Subject: Cable lug kit for our 800 A three-pole breaker

Contractors want to connect cables to our 800 A, 600 V AC moulded-case breaker on site, with hand tools. We need a mechanical lug kit: lugs for the three poles and an insulating cover over them. It must fit the line end or the load end. We expect 10,000 kits a year, at a works cost near 30 US dollars.

Each pole takes up to three stranded copper or aluminium cables, 3/0 AWG to 500 kcmil (11.9 to 20.7 mm bare), in any mix. One cable must come off without loosening the others. Fitters carry a 400 mm wrench and shouldn't push harder than 150 N. At 800 A in a 40 °C room the lugs may rise 50 °C. The kit should weigh under 700 g.

The breaker is fixed:
- Poles 70 mm apart; case 210 mm wide, and the cover no wider.
- Terminal strap 6.35 mm thick, with a flat 50 mm wide and 30 mm along the cable, centred on two holes 36.5 mm apart across the pole. An M6 nut plate lies behind.
- Pockets 61 mm wide. Each side has a rounded rail, 1 mm high and 5 mm wide, 32 mm in front of the strap.
- Case edge 40 mm in front of the strap.
- Two M3 cover holes midway between poles, 18 mm inward of the strap holes (away from the cables), each with a 7 mm recess 5.5 mm deep.
- Phase barriers 3 mm thick, standing 25 mm forward of the edge and running from 25 mm inward of the strap holes out past the cover towards the cables, notched 9 mm wide at each cover hole.

The cover may take 60 mm along the cables and stand 65 mm forward of the edge. It must be UL 94 V-0, and a 12 mm rod mustn't pass through its front. Between phases we need 25.4 mm through air and 50.8 mm over surfaces.

## Design

**Three cables in a 61 mm pocket**

Each pole carries 800 A, so 267 A a cable with three fitted. Each cable needs its own clamp, since one must come off alone. Compression lugs would hold well, but cables this size need a press, and the fitter has a wrench. So each cable gets a port with a screw that presses it to the floor.

The largest cable is 20.7 mm, and I make the ports 21.7 mm. Three side by side with 3 mm walls need 3 × 21.7 + 4 × 3 = 77 mm, and the pocket has 61. Three in a stack need their screws one behind another along the cable. With the 5/8 inch screws I settle on below, that is 3 × 15.9 + 4 × 3 = 60 mm of lug, which uses the whole length allowed for the cover and leaves nothing for its walls.

A triangle fits: two ports below, one above between them, all screws in one row facing the fitter. The lug becomes an inverted T, 60.4 mm wide, 71.5 mm high and 29.4 mm along the cable. Shallow side grooves, about 1.1 mm deep, take the pocket's rails.

**How hard to squeeze**

The wrench limit allows 0.4 × 150 = 60 N m. I set 50 N m, which is 125 N at the hand. On a 5/8-18 thread with a torque factor of 0.15 to 0.2, the force is 50 / (0.15 × 0.0159) = 21 kN at most and about 16 kN at least. The screw's flat point is 14 mm across, or 12.4 mm inside its rounded edge, so it covers the smallest cable.

Screw and body are both aluminium, so they expand together when the lug warms. The screw is 7075-T6. Its 8 mm hexagon socket is 12.7 mm deep, and 50 N m presses the half flats, 2.31 mm wide, with about 50,000 / (3 × 12.7 × 2.31²) = 250 MPa, half of that alloy's yield. The softer body alloy would be at its limit there.

**Where the outer screws can go**

A lower port's middle is 15.75 mm from the lug's centreline. A screw there would cut into the upper port, whose wall stands at 10.85 mm. I move the outer screws out to 19.8 mm. The thread's inner edge is then at 11.86 mm, leaving a 1.0 mm wall. Outward there is little to spare either: 1.4 mm remains behind the rail groove. This squeeze is the price of the triangle.

The screws now stand 4 mm outboard of the port middles, and a small cable on a round floor would lie partly beside the point. So each lower floor falls at 12° to a seat under the screw, 7.6 mm above the strap.

A 3/0 cable has 85 mm² of metal; under a 14 mm point it packs to about 85 / 14 = 6 mm. The outer screw, 25.4 mm long, then still has 8.2 mm of full thread in the shoulder, or 5.8 turns. An empty lower port closes to 3.0 mm and the upper one to 1.5 mm, so the smallest cable is always gripped.

The highest mean stress I find is in the outer wall of a lower port. It carries about 21 × 19.8 / 28.4 = 14.6 kN over 99 mm², or 147 MPa, against 240 MPa yield. Beside the upper port it is 21 kN over 230 mm², or 91 MPa. The 1 mm wall will still yield locally at first tightening.

A body 25.4 mm long has room for the screws, but I estimate that its whole section gives way near 24 kN, and a full 150 N push makes 60 N m and 25 kN. So the body is 29.4 mm long, 0.3 mm inside each edge of the strap's flat, and should hold about 24 × 29.4 / 25.4 = 28 kN. That is still a thin margin and must be tested at 60 N m before release.

**Bolting through the screw holes**

The strap's holes are 36.5 mm apart, so the bolts lie 18.25 mm from the centreline, almost under the outer screws. I use that: with those screws out, an 11 mm counterbore passes down the 14.5 mm drilled hole with 0.2 mm to spare, and later so does the bolt. Flanges outside the lug would need pocket width that isn't there.

An M6 x 16 button-head bolt sits on a conical washer over 2.8 mm of floor. After washer and strap, 5.8 mm is left for the nut plate. The head's top is at 7.1 mm with the washer flat, 0.5 mm below the cable seat.

Two bolts also stop the lug turning: 50 N m over 36.5 mm is 1.4 kN each. At 10 N m each bolt pulls about 10 / (0.2 × 0.006) = 8.3 kN, so the pair presses the pad with 13 MPa. The pad has 1,260 mm² of contact, 0.63 A/mm² at 800 A.

**Making 30,000 bodies and 90,000 screws**

Copper would run cooler, but three bodies of about 50 cm³ would weigh 1.3 kg, over the limit for the whole kit. In aluminium they weigh 0.40 kg.

The cost aim settles the process. Milling from solid means cutting 90,000 ports a year, two thirds of them wedge-shaped. A die casting needs draft in the ports and conducts worse. A hollow 6061-T6 extrusion brings ports, pad and grooves along in one section; what remains is sawing, facing, chamfering, and drilling and tapping from one side. Tin plating keeps oxide off the contact faces and parts the aluminium from copper strands.

The binding screws are turned from bar, drilled, broached, tin plated and waxed. Bolts, washers and cover screws are bought.

**A cover that lets a key in and keeps a finger out**

With its port open, the middle screw stands 79 mm above the strap, 39 mm forward of the case edge. The cover is 56.3 mm deep. Its slots have collars reaching 11.2 mm inward, which leaves 6 mm over that screw.

One slot a pole spans all three screws. It narrows from 12.6 to 11.6 mm, so the 8 mm key passes and a 12 mm rod doesn't.

Hollow partitions separate the lugs, which stand only 9.6 mm apart. Grooves 3.6 mm wide and 25.8 mm deep in their backs take the breaker's barriers. The path round a barrier is then 2 × 25 = 50 mm for its two sides, plus its tip and the gaps beside it.

I mould the cover in PBT with 30% glass, V-0 grade. It takes the lugs' 90 °C, and everything draws from front or back, so the tool has two halves. A thermoset polyester would also do, but leaves flash to trim on every cover.

Two M3 x 40 screws with waisted shanks are turned through tapped lips and stay captive. Spigots 5 mm long sleeve them into the case recesses. The two lower wells are blind, which keeps steel out from between the lugs.

**Putting it together**

Washers and bolts drop through the outer holes, then the nine binding screws go in, and the outer ones keep them there. Two polyester labels go on the cover, one upside down, so one reads correctly at either end of the breaker. The cover screws go through their lips last. On site the fitter takes out the outer binding screws, bolts down the lugs, refits the screws, clamps the lower cables first and then the upper, and screws on the cover.

**Check against the brief**

- Three cables, full range, separately released: met by size, with 1 mm of entry room on the largest. Pull-out is to be tested.
- Hand force: met, 125 N.
- Temperature rise: to be tested. I estimate 4 W a lug.
- Mass: met, about 655 g, which leaves 45 g. The kit must be weighed again with any seal and screens between the phases, which the model doesn't have.
- Cover size: met, 209.6 mm wide at its back edge, 51.8 mm along the cables, 56.3 mm forward.
- Breaker interfaces, either end: met by size. The lugs are 60.4 mm wide in 61, the bolts 36.5 mm apart and the cover screws 18 mm inward of them; the spigots are 6.6 mm in 7 mm recesses, the grooves 3.6 mm for 3 mm barriers.
- 12 mm rod: met, 11.6 mm slot.
- V-0: not shown yet. The grade has the rating, but only from its listed thickness, and the cover's feet thin to 1.1 mm at the back. The grade bought must be listed V-0 at that thickness, or the feet made thicker.
- Phase spacing: **missed**. Along the barriers it holds, but each is notched at the cover screw, where my grooves stop too. Across the seam there only 9.6 mm remains, whichever way round the lugs sit. Round the barriers' inner ends it is also short: about 2 × 10.8 + 3 = 25 mm along the seam, and 2 × 14 + 8 = 36 mm over the partition's end. The seam must be sealed and those ends screened, or the barrier and screw rearranged with the breaker's designers, before this is used at 600 V.
- Cost: not costed. The extrusion, the two-part tool and the bought fasteners serve it.

Other weak spots: a lower cable lies across a counterbore, where its strands can be pressed onto the bolt head, a binding screw backed right out comes off and can be lost, the mounting bolts can't be reached with the outer screws in, and the lug needs a torque and heat-cycle test and a fault test with braced cables.

design.py (build123d, millimetres) builds the pieces and their assembly, and ends with product, the parts list, where each made piece names the folder of its shop programs. Its other words: bodies: what moves as one, the first standing still; joins: how the copies of a body hold; joints: a tree, each at 0 in the pose drawn; stops: copies that meet at the end of a range; order: each copy with the way it comes from, and how far; show: about six seconds of the product at work; stands: false if it is held, hung or bolted down; mounted: what a wall, door or bench holds; comes_out: pulls right out; hosted: borne by the machine named in part_of; part_of: the larger machine; yearly: how many are made in a year; spec: the ratings, loads, sizes and flows of such a product; tools: tool points with their payload.

FILE: design.py
from math import dist, radians, sqrt, tan

from build123d import *

POLE_PITCH = 70

# Lug body: x across, y up from the contact pad, z along the cables
LUG_L, LUG_W, LUG_H = 29.4, 60.4, 71.5  # as long as the strap's flat allows, to hold a full push on the wrench
PAD_W, PAD_ROOT_W, PAD_H = 46.5, 52, 4.7  # bears on the breaker's terminal strap
SHOULDER_H = 42.2
TOWER_W = 23
SWELL_W, SWELL_H, NECK_H = 32.6, 51.5, 58  # the tower widens round the upper port
GROOVE_H, GROOVE_W, GROOVE_DEEP = 32, 7.5, 1.3  # for rails in the breaker's pocket
CORNER_R, ROOT_R = 1, 3.5  # the roots of pad and grooves carry the clamp force
PORT_D, PORT_CHAMFER = 21.7, 0.5  # UL 486A-486B cables, 3/0 AWG to 500 kcmil (11.9 to 20.7)
LOW_PORT_Y, TOP_PORT_Y, WEB, PORT_R = 19.4, 42.8, 9.8, 9.5
SEAT_SLOPE = 12  # a lower port's floor falls to a seat that holds a small cable under the screw
SCREW_X, SCREW_Z = 19.8, 14.7
THREAD_D, PITCH, TAP_DRILL = 25.4 * 5 / 8, 25.4 / 18, 14.5  # 5/8-18 UNF, ASME B1.1
MOUTH_D, MOUTH_END_R = 17.7, 2.5
TAP_END, DRILL_END, DRILL_POINT = 10.8, 8.5, 140  # the outer threads run down the port walls
THREAD_END = TAP_END + 2 * PITCH  # full thread, above the lead of a bottoming tap
BOLT_SPAN, BOLT_HOLE = 36.5, 6.6  # two M6 bolts to the terminal, put in and driven through the outer screw holes
COUNTERBORE_D, COUNTERBORE_Y = 11, 2.8  # the heads lie 0.5 under the cable seats

# Binding screw: z = 0 at the socket's face, the point toward -z
SCREW_D = THREAD_D - 0.1  # class 2A, with room for the plating
SCREW_FACE_D, SCREW_CHAMFER = 14, 0.6
SCREW_L = 25.4
NOSE_L, NOSE_R = 2.4, 0.8  # flat point with a round edge, which doesn't wedge the strands aside
KEY_AF, SOCKET_MOUTH = 8, 9.6  # for a 5/16 in hexagon key, ASME B18.3
SOCKET_DEEP, SOCKET_HOLE = 12.7, 14.2  # 50 N m presses its flats with 250 MPa, half of yield
THREADED_L, POINT_FLAT = SCREW_L - NOSE_L - SCREW_CHAMFER, SCREW_FACE_D - 2 * NOSE_R

# Cover: x across the poles, y back from its face, z up from its skirts
COVER_W, COVER_H, COVER_D = 207.6, 51.8, 56.3
DRAFT, SIDE_DRAFT = 0.5, 1
WALL, TOP_WALL, FLOOR_Z, LEDGE_Z = 3, 4.2, 4.7, 7.7
BAY_W = 61.2
VALLEY_W, VALLEY_FOOT, VALLEY_FLAT = 35, 34, 13  # the face dips at each partition
VALLEY_STEP, VALLEY_DEEP, VALLEY_R = 4.8, 7.8, 1.5
SLOT_L, SLOT_W, SLOT_Z, COLLAR_D = 55.8, 12.6, 23, 11.2
SLOT_DRAFT = 2.5  # narrows to 11.6: the key passes, a 12 mm finger doesn't
COLLAR_WALL, COLLAR_TIE = 2.2, 9
ARCH_Y, ARCH_END_Y, ARCH_FLAT, ARCH_R = 22.4, 30.8, 33, 16
VENT_W, VENT_DEEP, VENT_FROM, VENT_TO = 55, 1.9, 9, 18
RIB_X, RIB_W = 9.7, 2.3
WINDOW_W = 54  # each bay is open below, between two ledges
PANEL_D, PANEL_DEEP, PANEL_Z0, PANEL_Z1 = 47.5, 1.1, 7, 49.2
SKIRT, FOOT_W = 1.4, 9.6
WELL_D, WELL_ZS, CHANNEL_W, POCKET_W = 6.8, (10.9, 41), 3.9, 5.3
BRIDGE_T, BRIDGE_Y = 1.6, 11.5
WELL_FLOOR, BOSS_D = 27.5, 10.6  # the lower wells are blind, so that no steel lies between the lugs
CLEAR_D, LIP_T = 3.4, 2  # a cover screw's thread is turned through a tapped lip and stays behind it
SPIGOT_D, SPIGOT_L = 6.6, 5  # sleeves the screw into the breaker's case: over 9 of creepage to a lug
CORE_W, CORE_ZS = 3.6, [(0, 36.8), (45.2, 48.8)]  # grooves behind the partitions, for the phase barriers
FOOT_CORE_W, FOOT_CORE_H = 5.6, 5.6
LABEL_W, LABEL_H, LABEL_T, LABEL_R, LABEL_X, LABEL_Z = 42.7, 19, 0.1, 0.5, 77.5, 40.8

# Fasteners
BOLT_D, BOLT_L = 6, 16  # class 10.9, 10 N m, through a 1/4 in terminal strap into its nut plate
BOLT_HEAD_D, BOLT_HEAD_H, BOLT_KEY = 10.5, 3.3, 4  # ISO 7380
WASHER_D, WASHER_BORE, WASHER_T, WASHER_H = 10, 6.4, 1, 1.3  # free as packed, pressed flat in use
COVER_SCREW_D, COVER_SCREW_L, COVER_HEAD_D, COVER_HEAD_H = 3, 40, 5.6, 2.4  # reaches 11 into the case
WAIST_D, COVER_THREAD_L, COVER_PITCH = 2.2, 8, 0.5

BAYS = (-POLE_PITCH, 0, POLE_PITCH)
PARTITIONS = (-POLE_PITCH / 2, POLE_PITCH / 2)
BOLT_XS = (-BOLT_SPAN / 2, BOLT_SPAN / 2)
LOW_ROOF, LOW_WALL, TOP_FLOOR = LOW_PORT_Y + PORT_D / 2, WEB / 2 + PORT_D, TOP_PORT_Y - PORT_D / 2
FROM_BASE = (Align.CENTER, Align.CENTER, Align.MIN)


def both_sides(half):
    """The right half of an outline, continued by its mirror image."""
    return half + [(-x, y) for x, y in reversed(half)]


def across(y):
    """The plane at y that looks along +y; its own y is the piece's z."""
    return Plane((0, y, 0), x_dir=(-1, 0, 0), z_dir=(0, 1, 0))


def point_length(d):
    return d / 2 / tan(radians(DRILL_POINT / 2))


def drilled(drill_d, deep, thread_d=0, thread_deep=0, mouth_d=0):
    """The room of a drilled, tapped and countersunk hole, along +z."""
    with BuildPart() as hole:
        Cylinder(drill_d / 2, deep, align=FROM_BASE)
        with Locations((0, 0, deep)):
            Cone(drill_d / 2, 0, point_length(drill_d), align=FROM_BASE)
        if thread_d:
            Cylinder(thread_d / 2, thread_deep, align=FROM_BASE)
        if mouth_d:
            Cone(mouth_d / 2, 0, mouth_d / 2, align=FROM_BASE)
    return hole.part


def lug_section():
    """The extruded section with its three cable ports."""
    side = LUG_W / 2
    with BuildSketch() as section:
        Polygon(*both_sides([
            (PAD_W / 2, 0), (PAD_ROOT_W / 2, PAD_H), (side, PAD_H),
            (side, GROOVE_H - GROOVE_W / 2), (side - GROOVE_DEEP, GROOVE_H), (side, GROOVE_H + GROOVE_W / 2),
            (side, SHOULDER_H), (SWELL_W / 2, SHOULDER_H), (SWELL_W / 2, SWELL_H),
            (TOWER_W / 2, NECK_H), (TOWER_W / 2, LUG_H)]), align=None)
        roots = ((PAD_ROOT_W / 2, PAD_H), (side - GROOVE_DEEP, GROOVE_H))
        for corner in section.vertices():
            root = any(dist((abs(corner.X), corner.Y), place) < CORNER_R for place in roots)
            fillet(section.vertices().sort_by_distance(corner)[0], ROOT_R if root else CORNER_R)
        with BuildSketch(mode=Mode.SUBTRACT) as ports:  # a lower port is a rounded wedge about the largest cable
            slope = radians(SEAT_SLOPE)
            run = PORT_D / 2 * (1 + 1 / tan(slope / 2))
            wedge = [(LOW_WALL - run, LOW_ROOF), (LOW_WALL, LOW_ROOF - run * tan(slope)), (LOW_WALL, LOW_ROOF)]
            Polygon(*wedge, align=None)
            for corner, radius in zip(wedge, (PORT_D / 2, LOW_WALL - SCREW_X, PORT_R)):
                fillet(ports.vertices().sort_by_distance(corner)[0], radius)
            mirror(about=Plane.YZ)
            with Locations((0, TOP_PORT_Y)):
                RectangleRounded(PORT_D, PORT_D, PORT_R)
    return section.sketch


def make_lug_body():
    outer_hole = drilled(TAP_DRILL, LUG_H - DRILL_END, THREAD_D, LUG_H - TAP_END)  # a threaded scallop in the tower
    tower_hole = drilled(TAP_DRILL, LUG_H - TOP_PORT_Y, THREAD_D, LUG_H - TOP_PORT_Y, MOUTH_D)
    section = lug_section()
    with BuildPart() as mouth:  # a shoulder's countersink runs out before the tower
        r = MOUTH_D / 2 - MOUTH_END_R
        Cone(MOUTH_D / 2, r, MOUTH_END_R, align=FROM_BASE)
        split(bisect_by=Plane.YZ)
        with Locations((0, -r), (0, r)):
            Cone(MOUTH_END_R, 0, MOUTH_END_R, align=FROM_BASE)
    with BuildPart() as body:
        extrude(section, LUG_L)
        ends = body.faces().filter_by(Axis.Z)
        chamfer([edge for end in ends for port in end.inner_wires() for edge in port.edges()], PORT_CHAMFER)
        down = Rot(90, 0, 0)
        add(Pos(0, LUG_H, SCREW_Z) * down * tower_hole, mode=Mode.SUBTRACT)
        for x, turn in ((SCREW_X, 0), (-SCREW_X, 180)):
            add(Pos(x, LUG_H, SCREW_Z) * down * Rot(0, 0, turn) * outer_hole, mode=Mode.SUBTRACT)
            add(Pos(x, SHOULDER_H, SCREW_Z) * down * Rot(0, 0, turn) * mouth.part, mode=Mode.SUBTRACT)
        with Locations([Pos(x, LOW_PORT_Y, SCREW_Z) * Rot(-90, 0, 0) for x in BOLT_XS]):
            CounterBoreHole(BOLT_HOLE / 2, COUNTERBORE_D / 2, LOW_PORT_Y - COUNTERBORE_Y, LOW_PORT_Y)
    return body.part


def make_binding_screw():
    r, face = SCREW_D / 2, SCREW_FACE_D / 2
    pilot = drilled(KEY_AF, SOCKET_HOLE, mouth_d=SOCKET_MOUTH)
    with BuildPart() as screw:
        with BuildSketch(Plane.XZ):
            Polygon((0, 0), (0, -SCREW_L), (face, -SCREW_L), (face, NOSE_L - SCREW_L), (r, -THREADED_L),
                    (r, -SCREW_CHAMFER), (face, 0), align=None)
        revolve(axis=Axis.Z)
        fillet(screw.edges().sort_by(Axis.Z)[0], NOSE_R)
        with BuildSketch():
            RegularPolygon(KEY_AF / 2, 6, major_radius=False)
        extrude(amount=-SOCKET_DEEP, mode=Mode.SUBTRACT)
        add(Rot(180, 0, 0) * pilot, mode=Mode.SUBTRACT)
    return screw.part


def valleys(grow=0):
    """Plan of the two dips in the cover's face."""
    with BuildSketch() as plan:
        with Locations([(x, 0) for x in PARTITIONS]):
            Polygon(*both_sides([(VALLEY_W / 2, -1), (VALLEY_FOOT / 2, VALLEY_STEP),
                                 (VALLEY_FLAT / 2, VALLEY_DEEP)]), align=None)
        fillet(plan.vertices().group_by(Axis.Y)[1], VALLEY_R)
        if grow:
            offset(amount=grow)
    return plan.sketch


def cover_plan():
    """The cover's outside, seen from above."""
    dips = valleys()
    with BuildSketch() as plan:
        Polygon(*both_sides([(COVER_W / 2, 0), (COVER_W / 2 + COVER_D * tan(radians(SIDE_DRAFT)), COVER_D)]), align=None)
        add(dips, mode=Mode.SUBTRACT)
    return plan.sketch


def band(xs, width, z0, z1):
    """Rectangles of one width from z0 to z1, one at each x."""
    with BuildSketch() as row:
        with Locations([(x, (z0 + z1) / 2) for x in xs]):
            Rectangle(width, z1 - z0)
    return row.sketch


def key_slots():
    """The three slots in the cover's face."""
    with BuildSketch(across(0)) as slots:
        with Locations([(x, SLOT_Z) for x in BAYS]):
            SlotOverall(SLOT_L, SLOT_W)
    return slots.sketch


def make_cover(lip_d=COVER_SCREW_D):
    roof, back = COVER_H - TOP_WALL, COVER_D + 1
    wells = [(x, z) for x in PARTITIONS for z in WELL_ZS]
    with BuildPart() as arch:  # the top wall of a bay, with its scalloped edge
        extrude(across(0) * band([0], POLE_PITCH, roof, COVER_H + 2 * WALL), COVER_D, taper=DRAFT)
        with BuildSketch() as scallop:
            Polygon(*both_sides([(ARCH_FLAT / 2, ARCH_Y), (BAY_W - ARCH_FLAT / 2, 2 * ARCH_END_Y - ARCH_Y),
                                 (BAY_W, back)]), align=None)
            fillet(scallop.vertices().group_by(Axis.Y)[0], ARCH_R)
        extrude(amount=2 * COVER_H, mode=Mode.SUBTRACT)
    with BuildPart() as bay:  # the room of one lug
        extrude(across(WALL) * band([0], BAY_W, LEDGE_Z, COVER_H + WALL), COVER_D, taper=-DRAFT)
        fillet(bay.edges(), CORNER_R)
        add(arch.part, mode=Mode.SUBTRACT)
        extrude(across(COLLAR_D) * band([0], WINDOW_W, 0, LEDGE_Z + 1), COVER_D, taper=-DRAFT)
    with BuildPart() as vents:  # three ramps, with two ribs between them
        outer = VENT_W / 2 - RIB_X - RIB_W / 2
        for xs, width in (([0], 2 * RIB_X - RIB_W), ([(outer - VENT_W) / 2, (VENT_W - outer) / 2], outer)):
            extrude(across(VENT_FROM) * band(xs, width, COVER_H - VENT_DEEP, COVER_H + 1), ARCH_END_Y, taper=-DRAFT)
        split(bisect_by=Plane((0, VENT_FROM, COVER_H), z_dir=(0, VENT_DEEP, VENT_TO - VENT_FROM)))
    with BuildPart() as cover:
        with BuildSketch(across(0)):
            add(band([0], COVER_W + 2 * WALL, 0, COVER_H))
            add(band([0], COVER_W - 2 * SKIRT, 0, FLOOR_Z), mode=Mode.SUBTRACT)
            add(band(PARTITIONS, FOOT_W, 0, FLOOR_Z))
        extrude(amount=COVER_D, taper=DRAFT)
        with Locations([(x, 0) for x in BAYS]):
            add(bay.part, mode=Mode.SUBTRACT)
            add(vents.part, mode=Mode.SUBTRACT)
        # walls behind the valleys, collars round the slots, bosses round the wells
        extrude(Pos(0, 0, LEDGE_Z - 1) * valleys(WALL), roof - LEDGE_Z + 2, dir=(0, 0, 1))
        with BuildSketch(across(0)):
            with Locations([(x, SLOT_Z) for x in BAYS]):
                SlotOverall(SLOT_L + 2 * COLLAR_WALL, SLOT_W + 2 * COLLAR_WALL)
                Rectangle(BAY_W + WALL, COLLAR_TIE)
        extrude(amount=COLLAR_D, taper=DRAFT)
        with BuildSketch(across(VALLEY_DEEP)):
            with Locations(wells):
                Circle(BOSS_D / 2)
        extrude(amount=WELL_FLOOR + WALL - VALLEY_DEEP, taper=DRAFT)
        extrude(cover_plan(), 2 * COVER_H, both=True, mode=Mode.INTERSECT)
        # key slots over the binding screws
        extrude(key_slots(), COLLAR_D, taper=SLOT_DRAFT, mode=Mode.SUBTRACT)
        # sunk panels in the end walls
        ends = [s * (COVER_W / 2 - PANEL_DEEP + WALL) for s in (-1, 1)]
        extrude(across(0) * band(ends, 2 * WALL, PANEL_Z0, PANEL_Z1), PANEL_D, taper=DRAFT, mode=Mode.SUBTRACT)
        # screw wells, the pocket over them and the channel between them
        with BuildSketch(across(VALLEY_DEEP)) as openings:
            add(band(PARTITIONS, POCKET_W, WELL_ZS[1], PANEL_Z1))
            fillet(openings.vertices(), CORNER_R)
            with Locations(wells):
                Circle(WELL_D / 2)
            gap = WELL_D / 2 + BRIDGE_T
            add(band(PARTITIONS, CHANNEL_W, WELL_ZS[0] + gap, WELL_ZS[1] - gap))
        extrude(amount=WELL_FLOOR - VALLEY_DEEP, taper=DRAFT, mode=Mode.SUBTRACT)
        extrude(across(VALLEY_DEEP) * band(PARTITIONS, CHANNEL_W, *WELL_ZS), BRIDGE_Y - VALLEY_DEEP,
                taper=DRAFT, mode=Mode.SUBTRACT)
        # from behind: spigots, screw holes with their lips, and grooves that hollow the partitions
        for y, d, length, taper, mode in ((COVER_D, SPIGOT_D, SPIGOT_L, DRAFT, Mode.ADD),
                                          (WELL_FLOOR, lip_d, LIP_T, -DRAFT, Mode.SUBTRACT),
                                          (WELL_FLOOR + LIP_T, CLEAR_D, COVER_D, -DRAFT, Mode.SUBTRACT)):
            with BuildSketch(across(y)):
                with Locations([(x, WELL_ZS[1]) for x in PARTITIONS]):
                    Circle(d / 2)
            extrude(amount=length, taper=taper, mode=mode)
        for zs in CORE_ZS:
            extrude(across(WELL_FLOOR + WALL) * band(PARTITIONS, CORE_W, *zs), COVER_D, taper=-DRAFT, mode=Mode.SUBTRACT)
        extrude(across(VALLEY_DEEP + WALL) * band(PARTITIONS, FOOT_CORE_W, 0, FOOT_CORE_H), COVER_D,
                taper=-DRAFT, mode=Mode.SUBTRACT)
    return cover.part


def make_label():
    with BuildPart() as label:
        with BuildSketch():
            RectangleRounded(LABEL_W, LABEL_H, LABEL_R)
        extrude(amount=LABEL_T)
    return label.part


def make_mounting_bolt():
    with BuildPart() as bolt:
        Cylinder(BOLT_HEAD_D / 2, BOLT_HEAD_H, align=FROM_BASE)
        fillet(bolt.edges().sort_by(Axis.Z)[-1], BOLT_HEAD_D / 4)
        with BuildSketch(Plane.XY.offset(BOLT_HEAD_H)):
            RegularPolygon(BOLT_KEY / 2, 6, major_radius=False)
        extrude(amount=-BOLT_KEY / 2, mode=Mode.SUBTRACT)
        with BuildSketch():
            Circle(BOLT_D / 2)
        extrude(amount=-BOLT_L)
    return bolt.part


def make_conical_washer():
    with BuildPart() as washer:
        with BuildSketch(Plane.XZ):
            Polygon((WASHER_D / 2, 0), (WASHER_D / 2, WASHER_T), (WASHER_BORE / 2, WASHER_H),
                    (WASHER_BORE / 2, WASHER_H - WASHER_T), align=None)
        revolve(axis=Axis.Z)
    return washer.part


def make_cover_screw():
    with BuildPart() as screw:
        Cylinder(COVER_HEAD_D / 2, COVER_HEAD_H, align=FROM_BASE)
        fillet(screw.edges().sort_by(Axis.Z)[-1], COVER_HEAD_H / 2)
        with BuildSketch(Plane.XY.offset(COVER_HEAD_H)):
            for turn in (0, 90):
                Rectangle(COVER_SCREW_D, COVER_SCREW_D / 4, rotation=turn)
        extrude(amount=-COVER_SCREW_D / 2, mode=Mode.SUBTRACT)
        with BuildSketch():
            Circle(WAIST_D / 2)
        extrude(amount=-COVER_SCREW_L)
        with Locations((0, 0, -COVER_SCREW_L)):
            Cylinder(COVER_SCREW_D / 2, COVER_THREAD_L, align=FROM_BASE)
    return screw.part


# Heights of a binding screw's face over the pad: as packed, run right in, with the port clear, free of the lug
EMPTY_GAP = PORT_R - NOSE_R - sqrt((PORT_R - NOSE_R) ** 2 - ((POINT_FLAT - PORT_D) / 2 + PORT_R) ** 2)  # on the round floor
OUTER = (SHOULDER_H, THREAD_END + THREADED_L, LOW_ROOF + SCREW_L, LUG_H + SCREW_L)
MIDDLE = (*[TOP_FLOOR + EMPTY_GAP + SCREW_L] * 2, TOP_FLOOR + PORT_D + SCREW_L, LUG_H + SCREW_L)
SEATS = [(SCREW_X, *OUTER), (0, *MIDDLE), (-SCREW_X, *OUTER)]

COVER = Rot(-DRAFT, 0, 0)
LUGS = [Location((x, y, 0), (0, 0, 181)) for x, y in ((-84.6, -54.8), (-2.3, -54.3), (75.2, -51))]
SCREWS = [lug * Location((x, y, SCREW_Z), (-90, 0, 0)) for lug in LUGS for x, y, *_ in SEATS]
BOLTS = [lug * Location((x, COUNTERBORE_Y, SCREW_Z), (-90, 0, 0)) for lug in LUGS for x in BOLT_XS]
PADS = [lug * Location((0, 0, SCREW_Z), (90, 0, 0)) for lug in LUGS]
LABELS = [COVER * Location((x, 0, LABEL_Z), (90, 0, turn)) for x, turn in ((-LABEL_X, 0), (LABEL_X, 180))]
WELLS = [COVER * Location((x, WELL_FLOOR, WELL_ZS[1]), (90, 0, 0)) for x in PARTITIONS]

if __name__ == "__main__":
    body, screw, cover, label = make_lug_body(), make_binding_screw(), make_cover(), make_label()
    bolt, washer, cover_screw = make_mounting_bolt(), make_conical_washer(), make_cover_screw()
    assembly = Compound(children=[
        *[place * body for place in LUGS],  # Lug body
        *[place * screw for place in SCREWS],  # Binding screw
        *[place * washer for place in BOLTS],  # Conical washer
        *[place * Pos(0, 0, WASHER_H) * bolt for place in BOLTS],  # Mounting bolt
        COVER * cover,  # Cover-1
        *[place * label for place in LABELS],  # Label
        *[place * cover_screw for place in WELLS],  # Cover screw
    ])


def thread(male, d, pitch, start, end):
    return {"male": male, "d": d, "pitch": pitch, "from": start, "to": end}


def outward(place):
    return list(place.z_axis.direction)


def copies(piece, places):
    return [f"{piece}-{i + 1}" for i in range(len(places))]


JOINTS = [f"screw {i + 1}" for i in range(len(SCREWS))]
SHUT, CLEAR, OFF = ({joint: (seat[k] - seat[1]) * 360 / PITCH for joint, seat in zip(JOINTS, SEATS * len(LUGS))}
                    for k in (2, 3, 4))  # degrees from where each screw stands
UPPER = JOINTS[1::len(SEATS)]

product = {
    "name": "Three-pole 800 A mechanical lug kit",
    "yearly": 10000,
    "part_of": "moulded-case circuit breaker",
    "pieces": {
        "Lug body": {"folder": "lug_body", "material": "aluminium 6061-T6", "finish": "tin", "threads": [
            # an outer thread is full round in the shoulder, and a part thread above and below it
            *[thread(False, THREAD_D, PITCH, [x, SWELL_H, SCREW_Z], [x, THREAD_END, SCREW_Z]) for x in (-SCREW_X, SCREW_X)],
            thread(False, THREAD_D, PITCH, [0, LUG_H, SCREW_Z], [0, TOP_FLOOR + PORT_D - 1, SCREW_Z])]},
        "Binding screw": {"folder": "binding_screw", "material": "aluminium 7075-T6", "finish": "tin",
                          "threads": [thread(True, THREAD_D, PITCH, [0, 0, 0], [0, 0, -THREADED_L])]},
        "Cover": {"folder": "cover", "material": "PBT-GF30 V0", "finish": "#8e897a plastic", "threads": [
            thread(False, COVER_SCREW_D, COVER_PITCH, [x, WELL_FLOOR, WELL_ZS[1]], [x, WELL_FLOOR + LIP_T, WELL_ZS[1]])
            for x in PARTITIONS]},
        "Label": {"folder": "label", "material": "polyester film", "finish": "white plastic"},
        "Mounting bolt": {"bought": "ISO7380 M6x16", "finish": "zinc steel", "hosted": True},  # captive under a binding screw
        "Conical washer": {"bought": "conical safety washer VS 6, 6.4 x 10 x 1", "material": "spring steel", "finish": "zinc steel"},
        "Cover screw": {"bought": "captive pan head screw M3x40, waisted shank", "finish": "zinc steel", "hosted": True,
                        "threads": [thread(True, COVER_SCREW_D, COVER_PITCH, [0, 0, COVER_THREAD_L - COVER_SCREW_L],
                                           [0, 0, -COVER_SCREW_L])]},
    },
    "bodies": {"kit": ["Lug body-1"], **{joint: [copy] for joint, copy in zip(JOINTS, copies("Binding screw", SCREWS))}},
    "joins": [[copy, "Cover-1", "glue"] for copy in copies("Label", LABELS)],  # self-adhesive
    # an outer screw leaves its thread at the neck and is lifted, not turned, past the tower
    "joints": [{"name": joint, "type": "screw", "on": "kit", "moves": joint, "at": list(place.position),
                "axis": outward(place), "pitch": PITCH, "range": [SHUT[joint], OFF[joint]], "comes_out": True}
               for joint, place in zip(JOINTS, SCREWS)],
    "stops": [{"joint": joint, "at": SHUT[joint], "between": [f"Binding screw-{i + 1}", f"Lug body-{i // len(SEATS) + 1}"]}
              for i, joint in enumerate(JOINTS) if joint in UPPER],  # an outer screw stops at its thread's end, 3 over the seat
    "stands": False,
    "mounted": [*copies("Lug body", LUGS), "Cover-1"],  # in use each is screwed to the breaker
    "order": [
        {"put": copies("Lug body", LUGS)},
        {"put": copies("Conical washer", BOLTS), "from": outward(BOLTS[0]), "travel": LUG_H},
        {"put": copies("Mounting bolt", BOLTS), "from": outward(BOLTS[0]), "travel": LUG_H + BOLT_L},
        {"put": copies("Binding screw", SCREWS), "from": outward(SCREWS[0]), "travel": LUG_H},
        {"put": ["Cover-1"], "from": [0, 0, 1], "travel": COVER_H},
        {"put": copies("Label", LABELS), "from": outward(LABELS[0]), "travel": LABEL_H},
        {"put": copies("Cover screw", WELLS), "from": outward(WELLS[0]), "travel": WELL_FLOOR + COVER_SCREW_L},
    ],
    "show": [
        {"move": CLEAR, "seconds": 2.5},
        {"move": {joint: SHUT[joint] for joint in JOINTS if joint not in UPPER}, "seconds": 1.5},
        {"move": {joint: SHUT[joint] for joint in UPPER}, "seconds": 2},
    ],
    "spec": {
        "volts": 600, "amps": 800, "hz": 60, "ka": 65, "watts_lost": 12, "grams": 655,
        "mates": [[copy, f"holes {BOLT_SPAN}", list(pad.position), outward(pad)] for copy, pad in zip(copies("Lug body", LUGS), PADS)],
        "swap": {"pull": [0, 0, 1], "grip": "Lug body-1", "release": "Mounting bolt-1", "live": False, "tools": True},
        "loads": [{"joint": joint, "newton_metres": 50} for joint in JOINTS[:len(SEATS)]],
    },
}
